Hello,

We run a group of prosthetics clinics and need an above-knee leg, right side, for adults who walk every day. The knees we fit now have one fixed resistance: too soft on stairs, too stiff at a brisk pace. The new knee must sense what the wearer is doing and change its own resistance, from firm to free within 0.1 s. We expect to fit 300 legs a year, each to a different limb, from our scans.

Wearers weigh up to 125 kg, and the leg must pass the ISO 10328 strength tests for that weight. The knee must brake with 100 Nm anywhere from straight to 90 degrees, and bend at least 105 degrees for sitting and kneeling. With its shoe the leg may weigh 4.2 kg. It goes under trousers, so 95 mm is the widest we can accept at the knee. Our shortest wearers have their knee centre 520 mm above the floor, shoe on; taller ones should get the same knee and foot.

It is worn outdoors from -10 to 40 °C, in rain (IP44). We want 40 hours between charges with up to 12 hours a day on the move, from a 5 V charger. When the battery runs low, the leg must still bear its wearer.

Our fitters work with the usual modular couplings: four-sided pyramids held by M8 set screws, 34 mm tubes, and M36 x 1.5 socket threads. They need at least 6 degrees of tilt each way, above the knee and at the ankle. The foot goes into a size 41 running shoe.

We aim to pay 9,000 euros a leg. We assume that you have what most makers in this trade have: machining, moulding, sheet work, 3D printing and electronics assembly, with outside suppliers for castings, forgings, springs, composites, heat treatment and plating.

Regards,
Purchasing, clinic group

# The design

**What a step does to the leg**

1. The wearer weighs 125 × 9.81 = 1,226 N. I take push-off as 1.2 times that, 1,471 N, acting 122 mm ahead of the shank: 180 Nm at the ankle. The same force passes 98 mm ahead of the socket's coupling: 145 Nm there.

**A knee that brakes**

2. The thigh supplies the power and the knee only resists. A powered knee averaging just 10 W over 12 hours would need 120 Wh. Moving valves takes a cell of 3.7 V × 0.9 Ah = 3.3 Wh.

3. The brake is hydraulic. A dry disc with two faces at 25 mm mean radius and friction of 0.3 would need 100 / (2 × 0.3 × 0.025) = 6.7 kN of clamping, varied within each step. A valve throttles oil with little force.

4. The knee has a single axis. A four-bar knee would need four axles and eight bush seats in the same width; one axle needs two, and one sensor reads its angle. The axis lies 16 mm behind the upper coupling, so the wearer's weight holds the knee straight.

5. The damper's upper pin lies behind the axis on a 30 mm lever. Bending pushes its rod in. With a 22 mm bore and a relief valve at 140 bar, the force is 380 mm² × 14 MPa = 5.32 kN. The effective arm is 21.7 mm straight, 30 mm at 45 degrees and 20.4 mm at 90, which gives 116, 159 and 109 Nm. A 20 mm bore would give only 4.40 kN × 20.4 mm = 90 Nm at 90 degrees.

6. The 10 mm rod buckles at π² × 210,000 × 491 / 129² = 61 kN, taken as pinned over the whole 129 mm between pivots.

**Oil that changes its mind within a step**

7. Each direction of flow has a check valve and a rotary throttle spool. Two opposed ports feed each spool, so pressure doesn't push it sideways and a 10 mm gear motor can turn it. The motor gives 0.03 Nm, or 15 N at the 2 mm stem radius, against seal friction that is still to be measured. At 1,200 degrees/s the full 90 degrees takes 75 ms.

8. The entering rod displaces oil into a spring-loaded accumulator of 18 mm bore: 48.5 × (10/18)² = 15 mm of its 22.5 mm travel. The other 7.5 mm takes the oil's shrinking and swelling. Its 5.5 to 12.5 bar also push the rod out with 43 to 98 N, which helps the shin to swing forward.

**Fitting it inside 95 mm**

9. Two cheeks stand 54 mm apart with the 51.6 mm valve block between them. The angle sensor on the outer side brings the knee to 82 mm. The frame is milled from 7075 aluminium. At an estimated 0.45 kg it would gain 0.8 kg in steel of the same shape, and the leg would reach 4.45 kg.

10. A 12 mm axle turns in two composite bushes 9 mm long. If damper force and push-off simply add, each carries 6.8 kN / 2 over the 12 × 7.5 mm that the axle covers: 38 MPa. Polyurethane pads against a bar between the cheeks stop the knee at 0 and 120 degrees.

**Joints the fitter can set**

11. A pyramid on a dome sits above the knee and another on top of the foot's connector, 288 mm above the floor. Each tilts 7 degrees each way before four M8 screws lock it. Titanium would save some weight, but the price decides for stainless 420, tempered tough. Taller wearers get a longer adapter in the 34 mm clamp.

12. The socket is printed in PA12 straight from the scan; a laminate would need a form for every limb. Nylon creeps, so the anchor's metal boss passes through the socket's floor and the screws clamp a backing plate against metal. The M36 × 1.5 thread lets the fitter turn the knee to the line of walking before a screw pinches it.

**A foot that gives**

13. A bought J-shaped carbon blade, 40 × 8 mm, is shank and toe spring in one. Push-off acts 126 mm from its mid-thickness: 186 Nm / 427 mm³ = 436 MPa. Aluminium kept to 160 MPa for fatigue would have to be 13 mm thick and, at a similar modulus, about four times as stiff. A second blade, with a rubber wedge above it, cushions the heel. It thins from 7 mm at the root to 3 at the tip: if all of push-off's force lands on it, a root of 6 mm would see an estimated 520 MPa, and 7 mm sees 520 × (6/7)² = 382 MPa.

**Keeping the electronics dry and the leads still**

14. Board and cell sit in a bay at the front of the shin, behind a cover on a foam gasket squeezed from 2 to 1.3 mm. Four strain gauges tell heel load from toe load. No lead crosses the knee axis. The damper's leads hang in a slack loop beside its lower pivot, clamped at both ends.

15. On a low cell the controller turns the flexion valve to high resistance and leaves it there. A reserve capacitor is to do this if the cell drops out.

**Making 300 a year**

- Frame, yoke, cylinder, anchor and foot connector: 7075, milled or turned, anodised. The frame's inside corners get cutter radii, 8.2 mm at its floor.
- Gland, damper piston, accumulator cap and magnet holder: turned 7075. Rod: hardened shaft steel, turned, ground and chromed. Rod guide: turned bronze. Accumulator piston: turned acetal.
- Couplings, axle, pins, rod eye, sleeves and spools: stainless 420, turned, with flats milled and running faces ground.
- Socket, front cover, knee cap, sensor cap and lead clamps: printed PA12. 300 covers a year don't carry an injection mould.
- Backing plate and service cover: laser-cut aluminium sheet.
- Stop pads, gasket, end pad and heel wedge: cut from sheet. Springs are coiled outside; boards are assembled in-house.
- Foot shell: moulded EPDM, as it must stretch over the springs.
- Bought: carbon blades, gear motors, bushes, seals, cell, air valve, shoe and fasteners.

**Assembly and service**

1. Fit plugs, valves, accumulator, piston and gland to the cylinder. Fill and bleed it with the rod out, then press in the pre-charge and screw the motors in.
2. Press the bushes into the frame from between the cheeks; bond gauges and flexion pad.
3. Lower the yoke in, slide the axle through and screw the angle sensor on over its end. Clamp the damper's leads, then pin the damper.
4. Fit board, cell, plugs and cover.
5. Bolt the foot together, stretch the shell on, clamp the tube adapter in the frame, and set the foot's pyramid in it.
6. Bed anchor and backing plate in the socket, join the socket to the knee, align and lock.

For service the valve sleeves unscrew as cartridges, and a thread in the axle's end takes a puller.

**Check against the brief**

- 125 kg and ISO 10328: missed until the socket is thicker round the anchor (see the weak spots); then to be tested.
- 100 Nm from straight to 90 degrees: met, 109 Nm at the lowest, as long as the relief valve doesn't open below 129 bar.
- Sensing what the wearer does and choosing the resistance: not shown. Gauges and angle sensor are drawn; the control program must be written, then tried with wearers.
- Firm to free in 0.1 s: to be tested; 75 ms leaves out the motor's run-up.
- Bend of 105 degrees: met, 120.
- 4.2 kg with shoe: to be weighed with the thicker socket and the longest adapter. I estimate 3.65 kg with the shortest adapter; each 50 mm more adds 0.08 kg. A knee centre at 520 mm takes 54 mm more, so 3.74 kg, which leaves 0.46 kg for the thicker socket, and less on taller wearers.
- 95 mm at the knee: met, 82 mm.
- Knee centre at 520 mm: met, 466 mm with the shortest adapter; taller wearers get a longer one.
- -10 to 40 °C, and IP44: to be tested.
- 40 hours: to be tested. At an estimated 30 mA moving and 2.3 mA resting, 40 hours from one morning hold 24 moving and 16 resting: 24 × 30 + 16 × 2.3 = 757 mAh of a new cell's 900. Motor peaks or 16% of ageing use up the rest, so the currents must be measured and the cell's size settled before release.
- 5 V charger: met.
- Bearing the wearer on a low battery: to be tested.
- 6 degrees of tilt: met above the knee, 7; missed at the ankle, as the foot has the same 7, but 288 mm above the floor. From there 6 degrees also shift the sole by 288 × tan 6° = 30 mm. A question to the clinics, to be answered before feet are ordered: can the fitters work with that, or must a lower foot with its pyramid at the ankle replace the J-shaped blade, at the cost of some spring?
- Pyramids, 34 mm tube, M36 × 1.5 and size 41 shoe: met.
- 300 a year, each to its own limb: met; only the socket changes with the scan.
- 9,000 euros: not costed. Stainless couplings, bought blades and printed covers serve it.

Weak spots, of which the second must be cured before release and before anyone walks on the leg, the last stays open, and the others I accept; the model still has the thinner socket:

- Past 90 degrees the damper's arm shrinks to 1.6 mm, so braking falls to 8.5 Nm at 120 degrees. The wearer lowers the last part of a deep squat alone.
- The nylon round the anchor has a thin margin: an estimated 12 MPa against about 15 in fatigue. The socket must be thicker there, which adds weight; how much thicker is to be worked out and proven by fatigue tests on printed sockets.
- With 7 mm at its root the heel blade is about 1.6 times as stiff as with 6, so the heel cushions less.
- From 80 °C oil temperature the knee stays at stance resistance until it cools, so it can't swing freely. How hot a brisk walk at 40 °C makes the oil is to be worked out before release; if it comes to 80 °C, the damper needs more cooling surface.

design.py (build123d, millimetres) builds the pieces and their assembly, and ends with product, the parts list, where each made piece names the folder of its shop programs. Its other words: bodies: what moves as one, the first standing still; joins: how the copies of a body hold; joints: a tree, each at 0 in the pose drawn; holds_by: the pair that keeps a setting, or hand, or load; lifted: off the floor for this move; stops: copies that meet at the end of a range; loops: pins that close a linkage; springs: their two ends; cables: drawn only; order: each copy with the way it comes from, and how far; show: about six seconds of the product at work; stands: false if it is held, hung or bolted down; mounted: what a wall, door or bench holds; flexes: a piece that bends as the hinge; in_place: wound, tied or threaded where it sits; carries: the load of its use; yearly: how many are made in a year; spec: the ratings, loads, sizes and flows of such a product; drives: what moves each axis; tools: tool points with their payload. Part 1 of 4:

FILE: design.py
"""Modular above-knee prosthesis, right side: socket, single-axis hydraulic knee with two motor valves, J-spring foot, shell and shoe."""

import math
from functools import cache
from itertools import product as pairs

from build123d import *


# Sizes are along the leg: origin just above the knee axis, x to the rear, y to the wearer's right, z up.
LEAN = 20
ORIGIN_HEIGHT = 452
KNEE_AT, FLEXION = (2, -10), 120  # the axis lies behind the load's line, so that the wearer's weight holds the knee straight
ALIGNMENT, PYRAMID_SLACK = 7, 3  # each way, at both pyramids: tilt, and turn while the screws are backed off
WEARER_KG, KNEE_TORQUE, TOE_TORQUE = 125, 100, 130  # ratings: N m for the torques
PUSH_OFF, PUSH_OFF_TORQUE = 1.2, 180  # the peak of each step: times the wearer's weight, and N m at the ankle
OIL_BAR = 140  # the relief valve opens here: 116 N m with the knee straight, 159 at 45 degrees, 109 at 90
SIDES = (-1, 1)
LEAD_IN, SMALL_LEAD, STUD_RELIEF = 0.5, 0.3, 2
RAMP_ANGLE = 20  # lead-in for an O-ring, ISO 3601-2
PITCH = {2: 0.4, 2.5: 0.45, 3: 0.5, 5: 0.8, 6: 1, 8: 1.25}
UP, DOWN, REAR, FRONT, RIGHT, LEFT = (0, 0, 1), (0, 0, -1), (1, 0, 0), (-1, 0, 0), (0, 1, 0), (0, -1, 0)
ON_BASE = (Align.CENTER, Align.CENTER, Align.MIN)


def polar(centre, radius, angle):
    return centre[0] + radius * math.cos(math.radians(angle)), centre[1] + radius * math.sin(math.radians(angle))


def tan(angle):
    return math.tan(math.radians(angle))


# Pyramid and receiver of the modular prosthetic standard: four flanks on a dome, four M8 set screws
PYRAMID_FLATS, PYRAMID_ROUND, PYRAMID_TOP, PYRAMID_FOOT, PYRAMID_LEAN = 17, 20, 19.5, 7.5, 14
PYRAMID_ROOT = 3  # the neck is solid, and each flank runs into the dome on this radius
DOME_RADIUS, DOME_BASE, PLINTH = 22, 36, 1.5
DOME_CENTRE = PLINTH - math.sqrt(DOME_RADIUS**2 - (DOME_BASE / 2) ** 2)
PILOT_D, PILOT_LENGTH, PILOT_PLAY, PILOT_ROOT = 16, 10, 0.1, 0.6
DOWEL_D, DOWEL_LENGTH, DOWEL_OFFSET, DOWEL_PROUD = 3, 8, 11, 2.5
PYRAMID_BOLT, PYRAMID_TAP = 8, 10.5  # tightened to 32 N m, in a blind thread of the pilot that ends well below the neck
RECEIVER_D, RECEIVER_MOUTH, RECEIVER_RIM, RECEIVER_BAND, RECEIVER_SHOULDER = 46, 33, 4, 16.5, 19.5
RECEIVER_BORE, RECEIVER_THROAT = 27, 24  # wide where the pyramid's head swings, narrow where the ring takes the screws' thrust
SET_SCREW, SET_SCREW_AT, SET_SCREW_LENGTH, BACK_OFF = 8, 14.5, 14, 3.75
SET_SCREW_ANGLES = (0, 90, 180, 270)
THIGH_X, YOKE_TOP = -14, 14.5  # seat of the knee's pyramid
SHIN_X, CONNECTOR_TOP = 9, -188  # seat of the foot's pyramid


def on_dome(radius):
    return radius, DOME_CENTRE + math.sqrt(DOME_RADIUS**2 - radius**2)


# Socket adapter and anchor, on the M36 x 1.5 thread of socket anchors. The fitter turns the knee to the line of walking, and pinches the collar
ANCHOR_THREAD, ANCHOR_PITCH, THREAD_RELIEF = 36, 1.5, 2.5
ADAPTER_RELIEF_D, ADAPTER_TOP = 33.5, 32
ANCHOR_Z, ANCHOR_D, COLLAR_HEIGHT = YOKE_TOP + RECEIVER_SHOULDER + 0.5, 50, 10
ANCHOR_HEIGHT, ANCHOR_ROOM, ANCHOR_RELIEF_D = 23, 14.5, 36.5
CROSS_SLIT, CROSS_SLIT_FROM, SLIT = 1, 12, 2  # the cross slit frees the collar's two ends from the rest
PINCH_SCREW, PINCH_LENGTH, PINCH_X, PINCH_END, PINCH_HALF, PINCH_SPOT, PINCH_FILLET, PINCH_CORNER = 5, 16, 25.5, 31, 9, 9, 3.2, 2
# The anchor's boss passes through the socket's floor, so that the screws clamp the backing plate on metal. Their holes are blind,
# and an O-ring on the boss shuts the only way by which air could reach the limb
BOSS_D, BOSS_HEIGHT, BOSS_LEAD, BOSS_GROOVE, BOSS_RING, ANCHOR_EDGE = 35, 14, 1, (5.5, 3.15, 31.6), (31, 2.5), 4
BACKING_SIZE, BACKING_THICK, BACKING_EDGE = (68, 60), 8, 2  # oblong, so that its recess keys the anchor against turning
ANCHOR_SCREW, ANCHOR_SCREW_LENGTH, ANCHOR_SCREW_HEAD = 6, 20, 13.44
ANCHOR_SCREWS = [polar((0, 0), 10, angle + 45) for angle in SET_SCREW_ANGLES]
BOSS_TOP = ANCHOR_HEIGHT + BOSS_HEIGHT
BACKING_Z = ANCHOR_Z + BOSS_TOP

# Socket. Rows: front point (x, z), rear point (x, z), half width, fullness at the front and at the rear
SOCKET_BASE, SOCKET_FLOOR, SOCKET_WALL, PRINT_PLAY = ANCHOR_Z + COLLAR_HEIGHT + CROSS_SLIT, BACKING_Z + BACKING_THICK, 5, 0.25
SOCKET_ROWS = [
    (-48.5, SOCKET_BASE, 19, SOCKET_BASE, 32, 2, 2), (-56, 51, 24.5, 51, 37, 2, 2), (-64, 58, 26, 58, 42, 2, 2),
    (-82, 78, 25, 78, 50, 2, 2.1), (-91, 100, 22, 100, 54, 2.1, 2.2), (-93, 130, 20, 130, 56, 2.1, 2.2), (-90, 160, 20, 160, 55, 2.1, 2.2),
    (-85, 200, 23, 200, 55, 2.1, 2.2), (-81, 240, 28, 240, 57, 2.1, 2.2), (-79, 280, 35, 280, 60, 2.1, 2.2),
    (-79, 320, 45, 320, 64, 2.2, 2.3), (-82, 375, 58, 375, 70, 2.2, 2.3)]
BRIM = [(-90, 318), (-30, 318, 70), (35, 362, 70), (90, 366), (90, 400), (-90, 400)]  # y, z: low at the groin, high at the hip
BRIM_EDGE = 2
VALVE_AT, VALVE_BOSS, VALVE_D, VALVE_HEAD, VALVE_RISE, VALVE_LENGTH, VALVE_BORE = (-34, 57, 105), 28, 16, 23, 5, 7, 4
END_PAD_X, END_PAD_D, END_PAD_THICK = -24, 84, 5

# Knee frame. Outlines: (x, z) or (x, z, corner radius)
CHEEK_IN, CHEEK_OUT, TAPER, BEVEL, PANEL_STEP, PANEL_EDGE, WEB_OUT = 27, 37, 1.7, 1.5, 2, 2, 32  # widths
FRAME_BOTTOM, FRAME_FLOOR, FLOOR_FILLET, BOTTOM_CHAMFER, INSIDE_RADIUS = -150, -141, 8.2, 5, 5.2
CHIN, SHIN_FRONT, BROW, CROWN = (-15.5, FRAME_BOTTOM), (-34.5, -109), (-22.5, 7), (14.5, 34.5)
REAR_FOOT, REAR_SLOPE, SHOULDER_Z, HUMP_Z = 24.5, 4.5, -27.5, -21.5


def rear_edge(z):
    return REAR_FOOT + (z - FRAME_BOTTOM) * tan(REAR_SLOPE), z


def cheek_out(z):
    return CHEEK_OUT + z * tan(TAPER)


STRIP = [CHIN, (-4.5, FRAME_BOTTOM), (7, -18, 6), (19, -7.5, 13), (*CROWN, 8), (*BROW, 45), (*SHIN_FRONT, 12)]
PANEL = [(-10, FRAME_BOTTOM), rear_edge(FRAME_BOTTOM), rear_edge(SHOULDER_Z), (29, SHOULDER_Z, 2), (25, HUMP_Z, 9), (0, HUMP_Z)]
WEB = [(0, -30), rear_edge(-30), (*rear_edge(-5), 5), (12, 4)]
WALL_IN, WALL_OUT, WALL_REAR, WALL_BOTTOM, RIB_OUT = -27, -29.5, -24, -123, -33
BAR_TOP, BAR_UNDER, BAR_FRONT, BAR_BOTTOM = -24, -30, -38, -41  # the bar that carries both stops
BAY_HALF, BAY_BOTTOM, BAY_CORNER, LEDGE_RUN_OUT = 24, -113.5, 3.2, (-85, -100)
FRONT_WALL = [(WALL_REAR, BAR_TOP), (BAR_FRONT, BAR_TOP), (BAR_FRONT, BAR_UNDER), (RIB_OUT, BAR_UNDER), (RIB_OUT, WALL_BOTTOM), (WALL_REAR, WALL_BOTTOM)]
GASKET_WIDTH, GASKET_THICK, GASKET_SQUEEZED = 2.7, 2, 1.3
CABLE_HOLE_D, CABLE_HOLE_Y, CABLE_HOLE_Z = 9, 17, -47.5  # a plug passes
GROMMET_LENGTH, SENSOR_GROMMET, GROMMET_FLANGE, GROMMET_LEADS, GROMMET_CIRCLE = 4, 9, 1, {-1: 6, 1: 5}, 2.4
TUBE_D, TUBE_BORE, TUBE_PLAY, TUBE_ROOT, TUBE_STOP = 34, 30, 0.04, 2, FRAME_FLOOR - 1.5  # 34 mm prosthetic tube; it stands against a ledge
CLAMP_BOTTOM, CLAMP_LEAD, CLAMP_ROOT = CONNECTOR_TOP + RECEIVER_SHOULDER + 0.5, 1.5, 4  # the root's radius leads the shin's moment into the floor
CLAMP_D, LUG_END, LUG_HALF, LUG_TOP, LUG_FILLET, LUG_CORNER = 45, 39, 10, -152, 5.5, 3
CLAMP_SCREW_AT, CLAMP_SCREW, CLAMP_SCREW_LENGTH, CLAMP_SPOT = (32, -159.5), 6, 20, 10.5  # tightened to 7 N m
PORT_AT, PORT_THREAD, PORT_PITCH, PORT_HEAD, PORT_SEAT, PORT_LENGTH = (18.5, -31), 10, 0.75, 12, 32.5, 9.5
SERVICE_SCREWS, SERVICE_THICK = [(23.5, -4.5), (20, -15.5)], 1.5
SERVICE_COVER = [(18.6, 1.2, 1), (19.8, -7.8, 13.5), (5, -20.7, 1.5), (25.4, -20.7, 9.5), (29.4, -26.7, 1.5), (33.2, -26.7, 1.5), (34.9, -5.4, 4.5)]
VIBRATOR_AT, VIBRATOR_D, VIBRATOR_THICK, VIBRATOR_WAY = (28.5, -13), 8, 2.7, 5  # its plug passes
GAUGES_AT, GAUGE_SIZE = [(-18, -68), (25, -68)], (6, 10, 1)

# Knee axis
JOURNAL_D, BUSH_D, BUSH_FLANGE, BUSH_WALL, KNEE_BUSH, TRUNNION_BUSH = 12, 14, 20, 1, 9, 7  # flanged composite bushes, and their lengths
JOURNAL_PLAY, HUB_PLAY, PRESS = 0.03, 0.1, 0.06
HUB_D, HUB_HALF, SEAT_FLOOR = BUSH_FLANGE, CHEEK_IN - BUSH_WALL - HUB_PLAY, CHEEK_IN - BUSH_WALL + KNEE_BUSH + 0.5
AXLE_HALF, AXLE_FLAT, AXLE_FLAT_WIDTH, AXLE_SCREW, AXLE_SCREW_LENGTH, PULLER, PULLER_DEPTH = 34, 5, 8, 5, 8, 5, 9
MAGNET_D, MAGNET_THICK, MAGNET_DEPTH = 6, 2.5, 2  # magnetised across its diameter
HOLDER_D, HOLDER_FLATS, HOLDER_HEAD, HOLDER_STUD = 10, 8, 4, 7  # aluminium, so that the steel axle doesn't short the magnet's field
SENSOR_ANGLE, SENSOR_SCREWS, SENSOR_HOLE_AT, SENSOR_HOLE_D = 60, (16, -26), -16.5, 7
SENSOR_CAP_D, SENSOR_EAR_D, SENSOR_TOP, SENSOR_CEILING, SENSOR_SEAT, SENSOR_PEG, SENSOR_PEG_END = 24, 11, 44, 42.5, 40.5, 5.3, 34.5
SENSOR_BOARD_D, SENSOR_BOARD_FLAT, SENSOR_PLAY, BOARD_THICK = 18, 7.5, 0.2, 1

# Yoke and stops
LEVER, LEVER_ANGLE, LUG_RADIUS, YOKE_HALF, YOKE_BOTTOM, NOSE_FRONT, YOKE_WAIST, YOKE_BEVEL = 30, 26, 10.5, 20, -22, -39, -26, 0.8
PIN_AT = polar(KNEE_AT, LEVER, LEVER_ANGLE)
LUG_FROM, LUG_TO = 85, FLEXION - 180  # the arc of the lug about the pin; the belly that follows it stands upright when the knee is fully bent
LUG_HIGH, LUG_LOW = polar(PIN_AT, LUG_RADIUS, LUG_FROM), polar(PIN_AT, LUG_RADIUS, LUG_TO)
LUG_SPAN = (LUG_FROM - LUG_TO) / 4
YOKE = [(THIGH_X - DOME_BASE / 2, YOKE_TOP), (LUG_HIGH[0] + (YOKE_TOP - LUG_HIGH[1]) / tan(LUG_FROM + 90), YOKE_TOP, 40),
        *[(*polar(PIN_AT, LUG_RADIUS / math.cos(math.radians(LUG_SPAN)), a), LUG_RADIUS) for a in (LUG_FROM - LUG_SPAN, LUG_TO + LUG_SPAN)],
        (LUG_LOW[0] + (YOKE_BOTTOM - LUG_LOW[1]) / tan(LUG_TO + 90), YOKE_BOTTOM, 12), (NOSE_FRONT, YOKE_BOTTOM), (NOSE_FRONT, -13, 2),
        (YOKE_WAIST, -6, 5.5), (YOKE_WAIST, 5, 5.5), (THIGH_X - DOME_BASE / 2, 11.5, 1.5)]
FORK_WIDTH, FORK_FLOOR, YOKE_BOLT_SEAT, YOKE_BOLT, BOLT_ROOM, BOLT_HOLE = 11.4, 16, -7, 20, 14, 8.5
PAD_SIZE, PAD_PLAY, PAD_SUNK = (14, 38, 4), 0.2, 2  # one stop for extension and one for flexion
PAD_X, FLEXION_PAD_Z = BAR_FRONT + PAD_SIZE[0] / 2 + 1, (BAR_TOP + BAR_BOTTOM) / 2
FLEXION_STOP = polar(KNEE_AT, LEVER, LEVER_ANGLE - FLEXION)[0] - LUG_RADIUS
BAR_REAR = FLEXION_STOP - PAD_SIZE[2] + PAD_SUNK
CAP_LIP = BAR_FRONT - 2.5  # clears the bar when the pad is squeezed
KNEE_CAP = [(-25, -1), (-36, -5, 14), (-43.5, -14, 14), (-43.5, -27), (CAP_LIP, -27), (CAP_LIP, -21.5), (-25, -21.5)]
KNEE_CAP_HALF, KNEE_CAP_EDGE, KNEE_CAP_SCREW = 22.5, 2, (-41, -17)

# Front cover
COVER_WALL, COVER_SEAM = 2, 0.5
COVER_ROWS = [(-23, -141, 5, -141, 31, 4, 4), (-30, -131, 0, -131, 31, 4, 4), (-39, -116, -6, -116, 31.5, 4.4, 4.4), (-42, -90, -7, -90, 32, 3.8, 3.8),
              (-45.5, -65, -5, -65, 33, 3.2, 3.2), (-50, -40, 0, -40, 33.5, 3, 3), (-51, -30, 1, -30, 34, 3, 3), (-50, -8, 4, -8, 34.5, 3, 3)]
COVER_SIDE = [(-36, -19, 30), (-56, -35), (-56, -150), polar(CHIN, COVER_SEAM, 180), (*polar(SHIN_FRONT, COVER_SEAM, 180), 12)]
COVER_TOP = (SHIN_FRONT[0] + (BROW[0] - SHIN_FRONT[0]) * (-13 - SHIN_FRONT[1]) / (BROW[1] - SHIN_FRONT[1]) - COVER_SEAM, -13)
COVER_SCREWS, COVER_SEAT, COVER_POST, COVER_SPOT = list(pairs((-14, 14), (-34.5, -119.5))), -34.5, 8.5, 6.4  # y, z

# Damper. Its origin is the lower pivot, its z runs along the rod
PIVOT_AT = (-10, -120)
DAMPER_LENGTH = math.dist(PIN_AT, PIVOT_AT)
DAMPER_TILT = math.degrees(math.atan2(PIN_AT[0] - PIVOT_AT[0], PIN_AT[1] - PIVOT_AT[1]))
STROKE = DAMPER_LENGTH - math.dist(polar(KNEE_AT, LEVER, LEVER_ANGLE - FLEXION), PIVOT_AT)  # dead centre lies just beyond the flexion stop
PIN_D, PIN_PLAY, PIN_SCREW, PIN_SEAT, PIN_SPOT, PIN_SCREW_LENGTH = 8, 0.02, 5, 19, 11, 8
EYE_BUSH_D, EYE_BUSH, SIDE_PLAY = 10, 10, 0.2
TRUNNION_THREAD, TRUNNION_PITCH, TRUNNION_STUD, TRUNNION_PILOT, TRUNNION_PILOT_LENGTH = 8, 0.75, 9.5, 9, 1.5  # tightened to 12 N m on its shoulder
TRUNNION_LENGTH, TRUNNION_SOCKET, TRUNNION_SOCKET_DEPTH = 7.5, 5, 4
BLOCK_HALF = CHEEK_IN - BUSH_WALL - SIDE_PLAY
BLOCK_FRONT, BLOCK_REAR, BLOCK_BOTTOM, BLOCK_TOP, BLOCK_CORNER, BLOCK_FILLET = -12, 29, -6.5, 28.5, 3, 5.2
SUMP_REAR, SUMP_BOTTOM, SUMP_CHAMFER = 14.5, -14.5, 2
BORE, BORE_FLOOR, BARREL_D, BARREL_TOP = 22, -11, 28, 65.5
BORE_ROOT = 2  # the floor runs into the bore on this radius
RISER_X, RISER_D, RISER_RIB, RISER_TOP = -8, 3.7, 8, 57
VALVE_Y, SPOOL_X, CHECK_X = 18, 10.5, 22
THROTTLE_Z, RETURN_Z, LOWER_PORT_Z, UPPER_PORT_Z, WAY_D, PLUG_D, PLUG_LENGTH, PLUG_SPREAD = 12, -1, -8.5, 51.2, 3.5, 4, 4, 0.02
# Throttle valves. A groove round the sleeve feeds two opposed ports, so the oil doesn't press the spool sideways. Heights from the sleeve's foot
SLEEVE_PLAY, SLEEVE_LENGTH, SLEEVE_GROOVE, PORT_Z = 0.04, 26, (7.9, 3.15, 8), 9.5  # groove: start, width, root diameter
SLEEVE_Z = THROTTLE_Z - PORT_Z
# Each sleeve is a cartridge, screwed down on its bore's floor with 2 N m. Its foot is the thinner, so that neither O-ring passes a cross hole
SLEEVE_D, SLEEVE_FOOT, SLEEVE_THREAD, SLEEVE_PITCH, SLEEVE_HEAD, SLEEVE_SLOT = 10.5, 9.5, 12, 0.75, 19.5, (1.5, 1.5)  # slot: width, depth
LAND_GROOVE, LAND_RING, FOOT_GROOVE, FOOT_RING = (13.7, 1.3, 8.9), (8.5, 1), (4.2, 1.3, 7.9), (7.5, 1)
LAND_STEP, FOOT_STEP, SLEEVE_TAP_DEPTH = 16.8, 7.4, 7.8  # where each bore for them begins
SPOOL_D, SPOOL_PLAY, SPOOL_FOOT, SPOOL_LAND, SPOOL_THRUST, SPOOL_SHOULDER, SPOOL_TOP = 6, 0.015, 0.5, 12.8, 5.4, 13.5, 21.8
SPOOL_PORT, SPOOL_WAY, SPOOL_DRAIN, SPOOL_VENT, SPOOL_VENT_Z = 2.5, 3, 1.5, 1, 14.2
STEM_D, STEM_PLAY, SPOOL_GROOVE, SPOOL_RING, SPOOL_SLOT, SPOOL_SLOT_DEPTH = 4, 0.05, (15.7, 1.3, 2.4), (2.2, 1), 2.1, 3.4
SPOOL_RANGE, SPOOL_SHUT, STANCE_TURN = 90, 85, 70  # from fully open
METER_WIDTH, METER_DEPTH = 0.4, 0.6  # a groove that tapers away from each window meters the oil in stance
STOP_PIN_D, STOP_PIN_HOLE, STOP_PIN_LENGTH, STOP_PIN_Z, STOP_PIN_TIP = 2, 2.1, 3, 2, 1.5  # in a notch of the spool: the controller finds the valve's zero against it
MOTOR_D, MOTOR_LENGTH, MOTOR_THREAD, MOTOR_PITCH, MOTOR_NOSE, MOTOR_SHAFT, MOTOR_BLADE, MOTOR_REACH = 10, 34, 8, 0.75, 4, 3, 2, 3.3
CHECK_BORE, CHECK_DEPTH, CHECK_SEAT, CHECK_BALL, CHECK_COIL, CHECK_WIRE = 5, 23, 3, 4, 4, 0.3
CHECK_PLUG, CHECK_PLUG_LENGTH = 6, 8  # the damper is filled and bled through these two, without pressure
NIPPLE_AT, NIPPLE_STUD, NIPPLE_FLATS, NIPPLE_HEXAGON, NIPPLE_CAP = (-1, 20, BLOCK_TOP), 8, 7, 4, (6.8, 8)  # shuts by itself when the pump comes off
PROBE_AT, PROBE_D, PROBE_LENGTH = (-8, -20, BLOCK_TOP), 3, 12  # thermistor for the oil's temperature
BONDED_BORE, BONDED_WEB, BONDED_D, BONDED_THICK, BONDED_LIP = 6.7, 8, 10, 1, 0.15  # bonded seal for M6
RELIEF_X, RELIEF_BORE, RELIEF_DEPTH, RELIEF_SEAT, RELIEF_BALL, RELIEF_COIL, RELIEF_WIRE, RELIEF_SCREW, RELIEF_SCREW_LENGTH = 9, 4.2, 15, 1.8, 3, 4, 0.8, 5, 5


def seated(bore, depth, seat, ball, coil, wire):
    """How far below a drilled valve's mouth the centre of its ball lies, and the foot of its spring."""
    centre = depth + (bore - seat) / 2 / tan(59) - math.sqrt(ball**2 - seat**2) / 2
    return centre, centre - math.sqrt(ball**2 - (coil - 2 * wire) ** 2) / 2


CHECK_BALL_AT, CHECK_SPRING_AT = seated(CHECK_BORE, CHECK_DEPTH, CHECK_SEAT, CHECK_BALL, CHECK_COIL, CHECK_WIRE)
CHECK_SPRING = (CHECK_COIL, CHECK_WIRE, CHECK_SPRING_AT + BONDED_THICK - CHECK_PLUG_LENGTH)  # outside, wire, fitted length
RELIEF_BALL_AT, RELIEF_SPRING_AT = seated(RELIEF_BORE, RELIEF_DEPTH, RELIEF_SEAT, RELIEF_BALL, RELIEF_COIL, RELIEF_WIRE)
RELIEF_SPRING = (RELIEF_COIL, RELIEF_WIRE, RELIEF_SPRING_AT - RELIEF_SCREW_LENGTH)
# The accumulator. Two nested springs of opposite hand, in a sealed room, hold the oil at 5.5 to 12.5 bar, which drives the rod out with 44 to 98 N:
# the extension assist. A step works them between about 410 and 690 MPa; only kneeling takes them to 880. Stepped spigots keep them clear of the bore
STORE_X, STORE_BORE, STORE_D, STORE_FLOOR, STORE_COIL, INNER_COIL = 22.5, 18, 21.5, -3, (16.6, 2.2), (11.5, 1.5)  # coils: outside, wire
STORE_EMPTY, STORE_FULL = -3, 19.5  # its piston's stops: the rod's oil takes 15, and the oil's shrinking to -25 C and swelling to 95 C the rest
STORE_PISTON, STORE_PLAY, STORE_GROOVE, STORE_RING, STORE_STUB = 5.5, 0.2, (2.3, 2, 15.6), (15.5, 1.5), (8, 1.5)
STORE_CAP_THICK, STORE_CAP_GROOVE, STORE_CAP_SPIGOT, STORE_STEP, SPIGOT_PLAY = 4, (1, 2, 15.6), 8, 3, 0.3
CIRCLIP_GROOVE, CIRCLIP_SLOT, CIRCLIP_EDGE, CIRCLIP_THICK, CIRCLIP_BACK, CIRCLIP_LUG, CIRCLIP_HOLE, CIRCLIP_GAP = 19, 1.1, 1.5, 1, 2.2, 4.1, 2, 5  # DIN 472
CIRCLIP_TOP = BARREL_TOP - CIRCLIP_EDGE
STORE_RAMP = 0.4  # leads both O-rings out of the circlip's groove into the bore
STORE_Z, STORE_CAP_Z = STORE_FLOOR + STORE_STUB[1] - STORE_EMPTY, CIRCLIP_TOP - CIRCLIP_THICK - STORE_CAP_THICK
STORE_SPRING = (*STORE_COIL, STORE_CAP_Z - STORE_Z - STORE_PISTON)
INNER_SPRING, STORE_SPIGOT = (*INNER_COIL, STORE_SPRING[2] - 2 * STORE_STEP), STORE_SPRING[2] - STORE_FULL - STORE_CAP_SPIGOT
ROD_D, ROD_LENGTH, ROD_STUD, ROD_PILOT, ROD_PILOT_LENGTH = 10, 68.5, 6, 7, 2.5
PISTON_LENGTH, PISTON_PLAY, PISTON_CHAMFER, PISTON_GROOVE, PISTON_RING = 12, 0.4, 0.8, (7, 3.15, 14.5), (14, 2.62)
GLIDE_BORE, GLIDE_WIDTH, BAND_GROOVE, BAND_WIDTH, BAND_PLAY, BAND_GAP = 18.8, 3, (1.8, 4, 19), 3.9, 0.06, 1.5
EYE_D, EYE_WIDTH, EYE_NECK, EYE_REACH, EYE_STUD, EYE_STUD_LENGTH = 17, 11, 10, 10, 6, 10
GLAND_THREAD, GLAND_PITCH, GLAND_SPIGOT, GLAND_NECK, GLAND_FLANGE, GLAND_RELIEF, GLAND_PLAY = 24, 1, 7, 14, 3, (12.4, 1.6, 22.4), 0.06
GLAND_GROOVE, GLAND_RING, GLAND_BORE, GLAND_PINS, GLAND_PIN_D, GLAND_CHAMFER = (1.8, 2, 19.6), (19, 1.5), 10.2, 11, 2.5, 1
SEAL_D, SEAL_HEIGHT, SEAL_GROOVE, SEAL_LIP, GUIDE_LENGTH, GUIDE_BORE, WIPER_D, WIPER_HEIGHT = 16, 4, 4.5, 0.2, 6, 10.08, 16, 3.5
# Each chamber drains through its throttle to the accumulator, and fills from it through its check valve. Mouth, direction, diameter, depth
PLUGGED_WAYS = [
    *[((BLOCK_REAR, s * VALVE_Y, THROTTLE_Z), FRONT, WAY_D, BLOCK_REAR - riser) for s, riser in zip(SIDES, (0, RISER_X))],
    *[((BLOCK_REAR, s * VALVE_Y, RETURN_Z), FRONT, WAY_D, BLOCK_REAR - SPOOL_X) for s in SIDES],
    *[((CHECK_X, s * BLOCK_HALF, RETURN_Z), (0, -s, 0), WAY_D, BLOCK_HALF - STORE_BORE / 2 + 1) for s in SIDES],
    ((RISER_X, BLOCK_HALF, LOWER_PORT_Z), LEFT, WAY_D, BLOCK_HALF - 4),
    ((RISER_X, VALVE_Y, BLOCK_TOP), DOWN, WAY_D, BLOCK_TOP - LOWER_PORT_Z),
    ((0, -BLOCK_HALF, UPPER_PORT_Z), RIGHT, WAY_D, BLOCK_HALF - BORE / 2 + 2),
    ((0, -VALVE_Y, RISER_TOP), DOWN, RISER_D, RISER_TOP - THROTTLE_Z - 1)]
DRAIN_ENDS = {-1: RETURN_Z, 1: LOWER_PORT_Z}  # under each sleeve; the flexion side's drains the relief valve too

# Electrics in the sealed bay behind the cover. On the board: x across the leg, y up it
BOARD_SIZE, BOARD_TONGUE, BOARD_Z, BOARD_X, BOARD_CORNER, BOARD_BOSS = (47, 35), (23, 11), -59.5, -32, 1.5, 5
BOARD_HOLES = list(pairs((-20, 20), (3, -14)))
PLUG_TOP, SOCKET_HEIGHT, SOCKET_DEPTH = 6, 4.3, 2.9  # JST SH
CONNECTORS = {"cell": (-3, 2.6, 7), "flexion": (-6, 14, 6), "extension": (5, 14, 8), "angle": (-6.5, 8.3, 5), "outer gauges": (-13, 2.6, 4),
              "inner gauges": (13, 2.6, 4), "charge": (1.6, 8.3, 3), "button": (8.2, 8.3, 2), "vibrator": (5.7, 2.6, 2)}  # x, y, poles
CELL_SIZE, CELL_Z, CELL_TAPE = (46, 34, 5.5), -94.7, 0.4
LEAD_D, WIRE_D, LEAD_BEND = 1.2, 0.8, 3.8
# The damper's leads are clamped to its block and to the frame's wall, and hang between the two in a loop beside the pivot
LEAD_CLAMP, LEAD_CLAMP_Y, LEAD_CLAMP_TAP, LEAD_GROOVES, LEAD_SQUEEZE = (13, 6, 2.5), 13, 3.5, (5, 7), 0.2  # the grooves are counted from the screw
BLOCK_CLAMP_Z, BLOCK_LOOP_Z, WALL_CLAMP_Z, WALL_LOOP_Z = 22, 8, -72, -108

# Foot
CONNECTOR_D, CONNECTOR_NECK, CONNECTOR_CONE, CONNECTOR_LENGTH, CONNECTOR_BOLT_SEAT, CONNECTOR_BOLT = 49, 38, 12, 70, -17.5, 16
CONNECTOR_SLOPES = [(-2, -45), (13, 30)]  # where each leaves the lower end, and its angle to the axis
CONNECTOR_SIDE = [(x + k * CONNECTOR_LENGTH * tan(angle), (k - 1) * CONNECTOR_LENGTH) for (x, angle), ks in zip(CONNECTOR_SLOPES, ((1, 0), (0, 1))) for k in ks]
BLADE_X, BLADE_TOP, BLADE_THICK, BLADE_WIDTH = 10, -214, 8, 40
SLOT_PLAY = 0.3  # filled with epoxy
BLADE_BOLTS, BLADE_BOLT_Y, BLADE_BOLT_SEAT, BLADE_BOLT, BLADE_BOLT_LENGTH = (-223, -238), 11.5, 13.5, 6, 25
BLADE_RUNS = [136.5, (64, -72), 48, (68, -37), 37]  # straights, and bends as (inner radius, angle)
HEEL_RUNS, HEEL_THICK, HEEL_TIP, HEEL_WIDTH, HEEL_LAP = [36, (50, -17), 75], 7, 3, 36, 39
TOE_CORNER, TOE_SPLIT, HEEL_CORNER, HEEL_BOLT_AT, HEEL_BOLT_Y, HEEL_BOLT_LENGTH = 13, 12, 10, 12, 10.5, 25
HEEL_WASHER = (12, 6.4, 1.6)  # ISO 7089, under each nut: outside, bore, thickness
WEDGE_FROM, WEDGE_TO, WEDGE_WIDTH, FOOT_FLEX = -20, 0, 20, 10
SHELL_WALL, SHELL_RIM, POCKET_DEPTH, POCKET_WALL = 2.6, -334, 9, 3  # pockets for the toe and the heel
DRAIN_AT, DRAIN_D, LAST_DRAW = (-88, 0, -442), 6, 38  # at the sole's lowest point, slanted the way the mould's last draws
# Rows that fan from the toe to the ankle: point on the instep (x, z), point on sole or heel (x, z), half width, fullness at each
FOOT_ROWS = [
    (-187, -403, -187, -410, 8, 2.2, 2.5), (-182, -399, -182, -417, 20, 2.3, 3), (-168, -396, -168, -424, 31, 2.4, 4), (-145, -396, -145, -433, 38, 2.4, 4.5),
    (-120, -390, -118, -441, 42, 2.3, 5), (-95, -379, -88, -444, 42, 2.2, 5), (-72, -368, -50, -441, 38, 2.2, 5), (-55, -359, -5, -435, 35, 2.2, 5),
    (-45, -352, 35, -431, 34, 2.2, 5), (-40, -348, 66, -423, 33, 2.2, 4.5), (-37, -345, 74, -402, 32, 2.3, 3.5), (-34, -341, 64, -372, 31, 2.4, 3),
    (-31, -334, 52, -336, 30, 2.5, 2.8), (-28, -312, 49, -312, 29, 2.5, 2.8)]  # inside the shoe
SHOE_ROWS = [
    (-193, -402, -193, -411, 10, 2.2, 2.5), (-188, -396, -188, -419, 23, 2.3, 3), (-172, -392, -172, -427, 35, 2.4, 4), (-147, -392, -147, -437, 43, 2.4, 4.5),
    (-121, -386, -119, -445, 46, 2.3, 5), (-97, -375, -88, -448, 46, 2.2, 5), (-76, -364, -50, -445, 42, 2.2, 5), (-62, -355, -5, -439, 39, 2.2, 5),
    (-54, -348, 38, -435, 38, 2.2, 5), (-50, -343, 70, -427, 38, 2.2, 4.5), (-48, -339, 79, -403, 37, 2.3, 3.5), (-47, -335, 69, -370, 36, 2.4, 3),
    (-46, -329, 58, -335, 35, 2.5, 2.8), (-45, -314, 55, -314, 34, 2.5, 2.8)]
SOLE_ROWS = [
    (-197, -404, -197, -413, 9, 3, 3), (-193, -404, -193, -422, 23, 4, 3), (-180, -409, -180, -433, 37, 5, 4), (-160, -419, -160, -447, 45, 6, 4),
    (-130, -430, -130, -463, 51, 6, 5), (-97, -435, -97, -473, 53, 6, 5), (-50, -429, -50, -476, 48, 6, 5), (0, -424, 0, -473, 45, 6, 5),
    (45, -418, 45, -464, 45, 6, 5), (75, -414, 75, -452, 41, 5, 4), (90, -415, 90, -445, 28, 4, 3), (96, -421, 96, -438, 11, 3, 3)]
SOLE_CREASES = [[(-76, -460), (-28, -443), (16, -433), (78, -425)], [(4, -465), (27, -437)], [(-149, -446), (-144, -438), (-120, -447)]]  # moulded into both walls
CREASE_WIDTH, CREASE_DEPTH = 2.4, 1.2
COLLAR = [(-30, -300), (-22, -351), (40, -386, 6), (46, -323, 4), (75, -319), (75, -300)]
THROAT = [(-134, -380), (-132, -393), (-84, -386), (-36, -369), (-19, -353), (-11, -326, 6), (-70, -323)]
LACE_D, LACE_ROWS, LACE_SPREAD = 3.6, (3.9, 4.4, 4.9, 5.4, 5.9, 6.4), 36
LACE_PASS = [(0, -0.62), (0, 0), (0, 0.62), (0.25, 0.9)]  # along the rows, and across the tongue
BOW = [
    (-58, -19, -357), (-61, -9, -350), (-72, 2, -348), (-80, 14, -345), (-73, 25, -340), (-62, 19, -340),
    (-56, 5, -340), (-56, -10, -338), (-62, -23, -336), (-73, -25, -341), (-78, -24, -352), (-82, -29, -364)]


# Sketches and features that many pieces share

def corners(points):
    """A closed outline as (start, middle, end) for each corner; the three are one point where it is sharp."""
    found = []
    for before, here, after in zip(points[-1:] + points[:-1], points, points[1:] + points[:1]):
        tip, radius = Vector(*here[:2]), here[2] if len(here) > 2 else 0
        back, on = (Vector(*before[:2]) - tip).normalized(), (Vector(*after[:2]) - tip).normalized()
        half = math.radians(back.get_angle(on)) / 2
        found.append((tip + back * (radius / math.tan(half)), tip + (back + on).normalized() * (radius / math.sin(half) - radius),
                      tip + on * (radius / math.tan(half))))
    return found


def outline(points, plane=Plane.XZ):
    """A sketch of straights and corner radii."""
    bends = corners(points)
    with BuildSketch(plane) as sketch:
        with BuildLine():
            for (start, middle, end), following in zip(bends, bends[1:] + bends[:1]):
                if (end - start).length > 1e-6:
                    ThreePointArc(start, middle, end)
                if (following[0] - end).length > 1e-6:
                    Line(end, following[0])
        make_face()
    return sketch.sketch


def side_plane(y):
    return Plane.XZ.offset(-y)


def across(spot, y):
    """The point at y on a spot (x, z) of the side view."""
    return spot[0], y, spot[1]


def half_section(points):
    """The half section (r, z) of a turned piece; a third number is the radius of the arc that leads to that point."""
    with BuildSketch(Plane.XZ) as sketch:
        with BuildLine():
            for a, b in zip(points, points[1:] + points[:1]):
                RadiusArc(a[:2], b[:2], b[2]) if len(b) > 2 else Line(a[:2], b[:2])
        make_face()
    return sketch.sketch


def turned(points):
    with BuildPart() as piece:
        revolve(half_section(points), Axis.Z)
    return piece.part


def hole(at, way, d, depth, lead=0.0, flat=False):
    """Cuts a hole from the piece in hand: drilled with its point, or flat-bottomed; lead is the chamfer at its mouth."""
    mouth = [(d / 2 + lead, 0), (d / 2, lead)] if lead else [(d / 2, 0)]
    add(Plane(at, z_dir=way) * turned([(0, 0), *mouth, (d / 2, depth), (0, depth + (0 if flat else d / 2 / tan(59)))]), mode=Mode.SUBTRACT)


def ramp(at, way, d, lead):
    """Cuts the cone that squeezes an O-ring into its bore."""
    add(Plane(at, z_dir=way) * Solid.make_cone(d / 2 + lead, d / 2, lead / tan(RAMP_ANGLE)), mode=Mode.SUBTRACT)


def tap_drill(d, pitch=None):
    return round(d - (pitch or PITCH[d]) + 0.001, 1)


def tapped(at, way, d, depth):
    """A blind thread, drilled three pitches deeper."""
    hole(at, way, tap_drill(d), depth + 3 * PITCH[d])
    hole(at, way, d, depth, flat=True)


def grooved(radius, groove):
    start, width, root = groove
    return [(radius, start), (root / 2, start), (root / 2, start + width), (radius, start + width)]


def plain_round(d, start, end, lead=LEAD_IN):
    return [(d / 2 - lead, start), (d / 2, start + lead), (d / 2, end - lead), (d / 2 - lead, end)]


def stud(d, start, end):
    """A threaded end with its chamfer, and its relief at the shoulder."""
    return [(d / 2 - 0.8, start), (d / 2, start + 0.8), *grooved(d / 2, (end - STUD_RELIEF, STUD_RELIEF, d - 1.4 * PITCH[d]))[:3]]


def pinch_holes(at, d, seat, spot_face):
    """For a screw across a slit, with its head on the right."""
    hole((at[0], seat, at[1]), RIGHT, spot_face, 2 * spot_face, flat=True)
    hole((at[0], seat, at[1]), LEFT, 1.1 * d, seat, flat=True)
    hole((at[0], 0, at[1]), LEFT, d, 2 * spot_face, flat=True)


# Flowing shapes, lofted through rows

def blend(rows, place):
    """The row at a place between the given ones, on a curve that passes through them and never overshoots."""
    k = min(int(place), len(rows) - 2)
    t, steps = place - k, [max(math.dist(a[:2], b[:2]), math.dist(a[2:4], b[2:4]), abs(b[4] - a[4])) for a, b in zip(rows, rows[1:])]
    rate = lambda i, c: (rows[i + 1][c] - rows[i][c]) / steps[i]
    mean = lambda p, q: 2 * p * q / (p + q) if p * q > 0 else 0
    slope = lambda i, c: mean(rate(max(i - 1, 0), c), rate(min(i, len(steps) - 1), c)) * steps[k]
    return [(1 + 2 * t) * (1 - t) ** 2 * rows[k][c] + t * (1 - t) ** 2 * slope(k, c) + t * t * (3 - 2 * t) * rows[k + 1][c] + t * t * (t - 1) * slope(k + 1, c)
            for c in range(7)]


def inset(rows, place, wall):
    """That row, a wall's thickness further in."""
    row, before, after = blend(rows, place), blend(rows, max(place - 0.2, 0)), blend(rows, min(place + 0.2, len(rows) - 1))
    chord, runs = Vector(row[2] - row[0], row[3] - row[1]), [Vector(after[c] - before[c], after[c + 1] - before[c + 1]) for c in (0, 2)]
    for c, run, inward in zip((0, 2), runs, (chord, -chord)):
        normal = Vector(-run.Y, run.X).normalized()
        normal *= math.copysign(wall, wall * normal.dot(inward))
        row[c], row[c + 1] = row[c] + normal.X, row[c + 1] + normal.Y
    row[4] -= wall * math.hypot(1, 2 * (after[4] - before[4]) / (runs[0] + runs[1]).length)
    return row


def on_row(row, angle):
    """A point of a row's outline, at an angle from its first point."""
    c, s = math.cos(math.radians(angle)), math.sin(math.radians(angle))
    fullness = row[5] if c > 0 else row[6]
    reach = (abs(c) ** fullness + abs(s) ** fullness) ** (-1 / fullness)
    return Vector((row[0] + row[2] + (row[0] - row[2]) * c * reach) / 2, row[4] * s * reach, (row[1] + row[3] + (row[1] - row[3]) * c * reach) / 2)


def skin(rows, wall=0.0, start=0.0):
    """A smooth solid through the rows, or the room inside its wall."""
    count = 3 * len(rows)
    places = [start + (len(rows) - 1 - start) * k / count for k in range(count + 1)]
    laid = [inset(rows, place, wall) if wall else blend(rows, place) for place in places]
    side = Face.make_surface_from_array_of_points([[on_row(row, 165 + 7.5 * k) for k in range(49)] for row in laid], tol=0.1, min_deg=3)
    ends = [Face(Wire([edge])) for edge in side.edges() if (edge @ 0 - edge @ 1).length < 1e-4]
    return Solid(Shell([side, *ends])).fix()


@cache
def foot_form():
    return skin(FOOT_ROWS)


@cache
def shoe_form():
    return skin(SHOE_ROWS)


# Socket

def backing_plan(play=0.0):
    with BuildSketch() as plan:
        SlotOverall(BACKING_SIZE[0] + 2 * play, BACKING_SIZE[1] + 2 * play, rotation=90)
    return plan.sketch


def make_socket():
    with BuildPart() as socket:
        add(skin(SOCKET_ROWS))
        with BuildSketch(Plane(VALVE_AT, z_dir=LEFT)):
            Circle(VALVE_BOSS / 2)
        extrude(amount=3 * SOCKET_WALL)
        add(skin(SOCKET_ROWS, SOCKET_WALL, start=1).split(Plane.XY.offset(SOCKET_FLOOR), Keep.TOP), mode=Mode.SUBTRACT)
        extrude(outline(BRIM, Plane.YZ), 120, both=True, mode=Mode.SUBTRACT)
        with BuildPart(mode=Mode.SUBTRACT) as pockets:
            with BuildSketch(Plane((THIGH_X, 0, ANCHOR_Z))):
                Circle(ANCHOR_D / 2 + PRINT_PLAY)
            extrude(amount=ANCHOR_HEIGHT)
            fillet(pockets.edges().group_by(Axis.Z)[-1], ANCHOR_EDGE)
            with BuildSketch(Plane((THIGH_X, 0, BACKING_Z))):
                add(backing_plan(PRINT_PLAY))
            extrude(amount=BACKING_THICK)
            fillet(pockets.edges(Select.LAST).group_by(Axis.Z)[0], BACKING_EDGE)
        hole((THIGH_X, 0, BACKING_Z - BOSS_HEIGHT), UP, BOSS_D + 2 * PRINT_PLAY, BOSS_HEIGHT, BOSS_LEAD, flat=True)
        hole(VALVE_AT, LEFT, VALVE_D + PRINT_PLAY, 4 * SOCKET_WALL, LEAD_IN, flat=True)
        fillet([e for e in socket.edges() if e.geom_type == GeomType.BSPLINE and e.bounding_box().min.Z > BRIM[0][1] - 5], BRIM_EDGE)
    return socket.part


def lugged(centre, d, end, half, root):
    """A collar with a lug to the rear."""
    with BuildSketch() as plan:
        with Locations((centre, 0)):
            Circle(d / 2)
            Rectangle(end - centre, 2 * half, align=(Align.MIN, Align.CENTER))
        fillet([v for v in plan.vertices() if centre < v.X < end - 0.01], root)
    return plan.sketch


ANCHOR_OUTSIDE = [(ANCHOR_D / 2, COLLAR_HEIGHT), (ANCHOR_D / 2, ANCHOR_HEIGHT - ANCHOR_EDGE), (ANCHOR_D / 2 - ANCHOR_EDGE, ANCHOR_HEIGHT, -ANCHOR_EDGE),
                  (BOSS_D / 2 + BOSS_LEAD, ANCHOR_HEIGHT), (BOSS_D / 2, ANCHOR_HEIGHT + BOSS_LEAD, BOSS_LEAD),
                  *((r, ANCHOR_HEIGHT + z) for r, z in grooved(BOSS_D / 2, BOSS_GROOVE)), *plain_round(BOSS_D, 0, BOSS_TOP)[2:]]


def make_anchor():
    with BuildPart() as anchor:
        with BuildSketch() as collar:
            add(lugged(0, ANCHOR_D, PINCH_END, PINCH_HALF, PINCH_FILLET))
            fillet(collar.vertices().group_by(Axis.X)[-1], PINCH_CORNER)
        extrude(amount=COLLAR_HEIGHT)
        revolve(half_section([(0, COLLAR_HEIGHT), *ANCHOR_OUTSIDE, (0, BOSS_TOP)]), Axis.Z)
        hole((0, 0, 0), UP, ANCHOR_THREAD, ANCHOR_ROOM, LEAD_IN, flat=True)
        hole((0, 0, ANCHOR_ROOM - THREAD_RELIEF), UP, ANCHOR_RELIEF_D, THREAD_RELIEF, flat=True)
        with Locations((CROSS_SLIT_FROM, 0, COLLAR_HEIGHT)):
            Box(ANCHOR_D, ANCHOR_D, CROSS_SLIT, align=(Align.MIN, Align.CENTER, Align.MIN), mode=Mode.SUBTRACT)
        Box(ANCHOR_D, SLIT, COLLAR_HEIGHT, align=(Align.MIN, Align.CENTER, Align.MIN), mode=Mode.SUBTRACT)
        pinch_holes((PINCH_X, COLLAR_HEIGHT / 2), PINCH_SCREW, PINCH_HALF, PINCH_SPOT)
        for x, y in ANCHOR_SCREWS:
            tapped((x, y, BOSS_TOP), DOWN, ANCHOR_SCREW, BOSS_HEIGHT)
    return anchor.part


def make_backing_plate():
    with BuildPart() as plate:
        extrude(backing_plan(), BACKING_THICK)
        fillet(plate.edges().group_by(Axis.Z)[0], BACKING_EDGE)
        for x, y in ANCHOR_SCREWS:
            hole((x, y, BACKING_THICK), DOWN, ANCHOR_SCREW + 0.6, BACKING_THICK, (ANCHOR_SCREW_HEAD - ANCHOR_SCREW - 0.6) / 2, flat=True)
    return plate.part


# Underside and flank of a receiver; the flank stands square to the set screws
RECEIVER_OUTSIDE = [on_dome(RECEIVER_MOUTH / 2), (RECEIVER_D / 2 - (RECEIVER_BAND - RECEIVER_RIM) * tan(PYRAMID_LEAN), RECEIVER_RIM),
                    (RECEIVER_D / 2, RECEIVER_BAND), *plain_round(RECEIVER_D, 0, RECEIVER_SHOULDER)[2:]]
RECEIVER_INSIDE = [(RECEIVER_BORE / 2, RECEIVER_BAND), on_dome(RECEIVER_THROAT / 2), (*on_dome(RECEIVER_MOUTH / 2), DOME_RADIUS)]


def set_screw_place(angle, out):
    """A set screw's axis, pointing outward, so far out from the pyramid's flank."""
    flank = PYRAMID_FLATS / 2 - (PYRAMID_TOP - SET_SCREW_AT) * tan(PYRAMID_LEAN)
    return Rot(0, 0, angle) * Pos(flank, 0, SET_SCREW_AT) * Rot(0, 90 + PYRAMID_LEAN, 0) * Pos(0, 0, out)


def set_screw_holes():
    for angle in SET_SCREW_ANGLES:
        add(set_screw_place(angle, 0) * Solid.make_cylinder(SET_SCREW / 2, RECEIVER_BORE), mode=Mode.SUBTRACT)


ADAPTER_OUTSIDE = [*RECEIVER_OUTSIDE, *grooved(ANCHOR_THREAD / 2, (RECEIVER_SHOULDER, THREAD_RELIEF, ADAPTER_RELIEF_D))[1:],
                   *plain_round(ANCHOR_THREAD, 0, ADAPTER_TOP, 1.2)[2:]]


def make_socket_adapter():
    with BuildPart() as adapter:
        revolve(half_section([(RECEIVER_BORE / 2, ADAPTER_TOP), *RECEIVER_INSIDE, *ADAPTER_OUTSIDE[1:]]), Axis.Z)
        set_screw_holes()
    return adapter.part


def make_end_pad():
    with BuildPart() as pad:
        Cylinder(END_PAD_D / 2, END_PAD_THICK, align=ON_BASE)
    return pad.part


def make_air_valve():
    with BuildPart() as valve:
        Cylinder(VALVE_HEAD / 2, VALVE_RISE, align=ON_BASE)
        fillet(valve.edges().sort_by(Axis.Z)[-1], 2)
        Cylinder(VALVE_D / 2, VALVE_LENGTH, align=(Align.CENTER, Align.CENTER, Align.MAX))
        Cylinder(VALVE_D / 3, VALVE_RISE + 1.5, align=ON_BASE)  # release button
        hole((0, 0, -VALVE_LENGTH), UP, VALVE_BORE, VALVE_LENGTH)
    return valve.part


# Knee

PYRAMID_OUTSIDE = [(DOME_BASE / 2, 0), on_dome(DOME_BASE / 2), (*on_dome(PYRAMID_ROUND / 2), -DOME_RADIUS), (PYRAMID_ROUND / 2, PYRAMID_TOP)]
PILOT_RADIUS = (PILOT_D - PILOT_PLAY) / 2
PILOT_OUTSIDE = [*plain_round(2 * PILOT_RADIUS, -PILOT_LENGTH, 0)[:2], (PILOT_RADIUS, -PILOT_ROOT), (PILOT_RADIUS + PILOT_ROOT, 0, PILOT_ROOT)]
PYRAMID_FLANK = [(PYRAMID_FLATS / 2 - (PYRAMID_TOP - PYRAMID_FOOT) * tan(PYRAMID_LEAN), PYRAMID_FOOT, PYRAMID_ROOT), (DOME_BASE, PYRAMID_FOOT),
                 (DOME_BASE, PYRAMID_TOP), (PYRAMID_FLATS / 2, PYRAMID_TOP)]

def make_pyramid():
    with BuildPart() as pyramid:
        revolve(half_section([(0, -PILOT_LENGTH), *PILOT_OUTSIDE, *PYRAMID_OUTSIDE, (0, PYRAMID_TOP)]), Axis.Z)
        for angle in SET_SCREW_ANGLES:
            extrude(Rot(0, 0, angle) * outline(PYRAMID_FLANK), PYRAMID_ROUND, both=True, mode=Mode.SUBTRACT)
        tapped((0, 0, -PILOT_LENGTH), UP, PYRAMID_BOLT, PYRAMID_TAP)
        hole((0, DOWEL_OFFSET, 0), UP, DOWEL_D + 0.1, DOWEL_PROUD + 0.5)
    return pyramid.part


def pyramid_seat(x, z):
    """Pilot, dowel and bolt hole under a pyramid."""
    hole((x, 0, z), DOWN, PILOT_D, PILOT_LENGTH + 0.2, LEAD_IN, flat=True)
    hole((x, 0, z), DOWN, BOLT_HOLE, 25, flat=True)
    hole((x, DOWEL_OFFSET, z), DOWN, DOWEL_D, DOWEL_LENGTH - DOWEL_PROUD + 0.5)


def make_yoke():
    with BuildPart() as yoke:
        extrude(outline(YOKE), YOKE_HALF, both=True)
        chamfer(yoke.faces().filter_by(Axis.Y).edges(), YOKE_BEVEL)
        with BuildSketch(Plane.XZ):
            with Locations(KNEE_AT):
                Circle(HUB_D / 2)
        extrude(amount=HUB_HALF, both=True)
        with Locations((FORK_FLOOR, 0, 0)):
            Box(LEVER, FORK_WIDTH, 2 * LEVER, align=(Align.MIN, Align.CENTER, Align.CENTER), mode=Mode.SUBTRACT)
        with Locations((PAD_X, 0, YOKE_BOTTOM)):
            Box(PAD_SIZE[0] + PAD_PLAY, 2 * YOKE_HALF, PAD_SUNK, align=ON_BASE, mode=Mode.SUBTRACT)
        for side in SIDES:
            inward = (0, -side, 0)
            hole(across(KNEE_AT, side * HUB_HALF), inward, JOURNAL_D, HUB_HALF, LEAD_IN, flat=True)
            hole(across(PIN_AT, side * YOKE_HALF), inward, PIN_SPOT, YOKE_HALF - PIN_SEAT, flat=True)
            hole(across(PIN_AT, side * PIN_SEAT), inward, PIN_D, PIN_SEAT, SMALL_LEAD, flat=True)
        pyramid_seat(THIGH_X, YOKE_TOP)
        hole((THIGH_X, 0, YOKE_BOTTOM), UP, BOLT_ROOM, YOKE_BOLT_SEAT - YOKE_BOTTOM, flat=True)
        hole((FORK_FLOOR, 0, KNEE_AT[1]), FRONT, AXLE_SCREW, FORK_FLOOR - KNEE_AT[0], flat=True)
        tapped((NOSE_FRONT, 0, KNEE_CAP_SCREW[1]), REAR, 3, 7.5)
    return yoke.part


def make_knee_cap():
    with BuildPart() as cap:
        extrude(outline(KNEE_CAP), KNEE_CAP_HALF, both=True)
        fillet([e for e in cap.faces().filter_by(Axis.Y).edges() if e.center().X < KNEE_CAP[0][0] - 1 and e.center().Z > KNEE_CAP[-1][1] + 1
                or e.center().X < KNEE_CAP[3][0] + 0.01], KNEE_CAP_EDGE)
        extrude(outline(YOKE), YOKE_HALF + PRINT_PLAY, both=True, mode=Mode.SUBTRACT)
        hole((KNEE_CAP_SCREW[0], 0, KNEE_CAP_SCREW[1]), FRONT, COVER_SPOT, 6, flat=True)
        hole((KNEE_CAP_SCREW[0], 0, KNEE_CAP_SCREW[1]), REAR, 3.4, 4, flat=True)
    return cap.part


def taper_plane(step=0.0):
    return Plane((0, CHEEK_OUT - step, 0), z_dir=(0, 1, -tan(TAPER)))


def slab(points, step, bevel=0.0, play=0.0):
    """One level of a cheek, from the inner face out to the tapering side."""
    with BuildPart() as level:
        with BuildSketch(side_plane(CHEEK_IN)):
            add(outline(points, Plane.XY))
            if play:
                offset(amount=play, kind=Kind.INTERSECTION)
        extrude(amount=CHEEK_OUT, dir=RIGHT)
        split(bisect_by=taper_plane(step), keep=Keep.BOTTOM)
        face = level.faces().sort_by(Axis.Y)[-1]
        if bevel:
            chamfer(face.edges(), bevel)
        else:
            fillet(face.edges().sort_by(SortBy.LENGTH).filter_by(lambda e: e.center().X > REAR_FOOT)[-1], PANEL_EDGE)
    return level.part


RING_REAR, RING_TOP = SHIN_X + CLAMP_D / 2, FRAME_FLOOR + FLOOR_FILLET  # the slit runs right through, so that the floor grips the tube too
CLAMP_SIDE = [(-CLAMP_D, CLAMP_BOTTOM), (LUG_END, CLAMP_BOTTOM, LUG_CORNER), (LUG_END, LUG_TOP, LUG_CORNER), (RING_REAR, LUG_TOP, INSIDE_RADIUS),
              (RING_REAR, RING_TOP), (-CLAMP_D, RING_TOP)]
ROUND_CLAMP = [(CLAMP_D / 2, CLAMP_BOTTOM), (CLAMP_D, CLAMP_BOTTOM), (CLAMP_D, FRAME_BOTTOM), (CLAMP_D / 2, FRAME_BOTTOM, CLAMP_ROOT)]  # the room round it
LUG_ANGLE = math.degrees(math.asin((LUG_HALF + LUG_FILLET) / (CLAMP_D / 2 + LUG_FILLET)))  # where the lug leaves it
FRAME_SIDE = [CHIN, rear_edge(FRAME_BOTTOM), rear_edge(SHIN_FRONT[1]), SHIN_FRONT]
BOARD_SCREWS = [(-x, BOARD_Z + y) for x, y in BOARD_HOLES]


def between_cheeks(bottom, top):
    """A room (y, z) with the cutter's radius in its corners."""
    return [(side * CHEEK_IN, z, FLOOR_FILLET) for side, z in ((-1, bottom), (1, bottom), (1, top), (-1, top))]


WALL_RECESS = [(side * y, z, FLOOR_FILLET) for side in SIDES
               for y, z in ((CHEEK_IN, FRAME_FLOOR), (CHEEK_IN, LEDGE_RUN_OUT[1]), (BAY_HALF, LEDGE_RUN_OUT[0]), (BAY_HALF, BAR_BOTTOM))[::side]]


def clamp_plan():
    return lugged(SHIN_X, CLAMP_D, LUG_END, LUG_HALF, LUG_FILLET)


def ring_plan():
    """The floor, and the ring where it stands out behind it."""
    rear = rear_edge(RING_TOP)[0]
    with BuildSketch() as plan:
        add(clamp_plan())
        with Locations((CHIN[0], 0)):
            Rectangle(rear - CHIN[0], 2 * CHEEK_IN, align=(Align.MIN, Align.CENTER))
        fillet([v for v in plan.vertices() if abs(v.X - rear) < 0.01 and abs(v.Y) < CLAMP_D / 2], INSIDE_RADIUS)
    return plan.sketch


def bay_plan(out=0.0):
    with BuildSketch() as plan:
        with Locations((0, (BAR_BOTTOM + BAY_BOTTOM) / 2)):
            RectangleRounded(2 * (BAY_HALF + out), BAR_BOTTOM - BAY_BOTTOM + 2 * out, BAY_CORNER + out)
    return plan.sketch


def gasket_plan(play=0.0):
    return bay_plan(GASKET_WIDTH + play) - bay_plan(-play)


def flexion_pocket():
    with BuildSketch() as plan:
        with Locations((0, FLEXION_PAD_Z)):
            RectangleRounded(PAD_SIZE[1] + 2 * INSIDE_RADIUS, PAD_SIZE[0] + PAD_PLAY, INSIDE_RADIUS)
    return plan.sketch


def along_sensor(radius):
    return polar(KNEE_AT, radius, SENSOR_ANGLE)
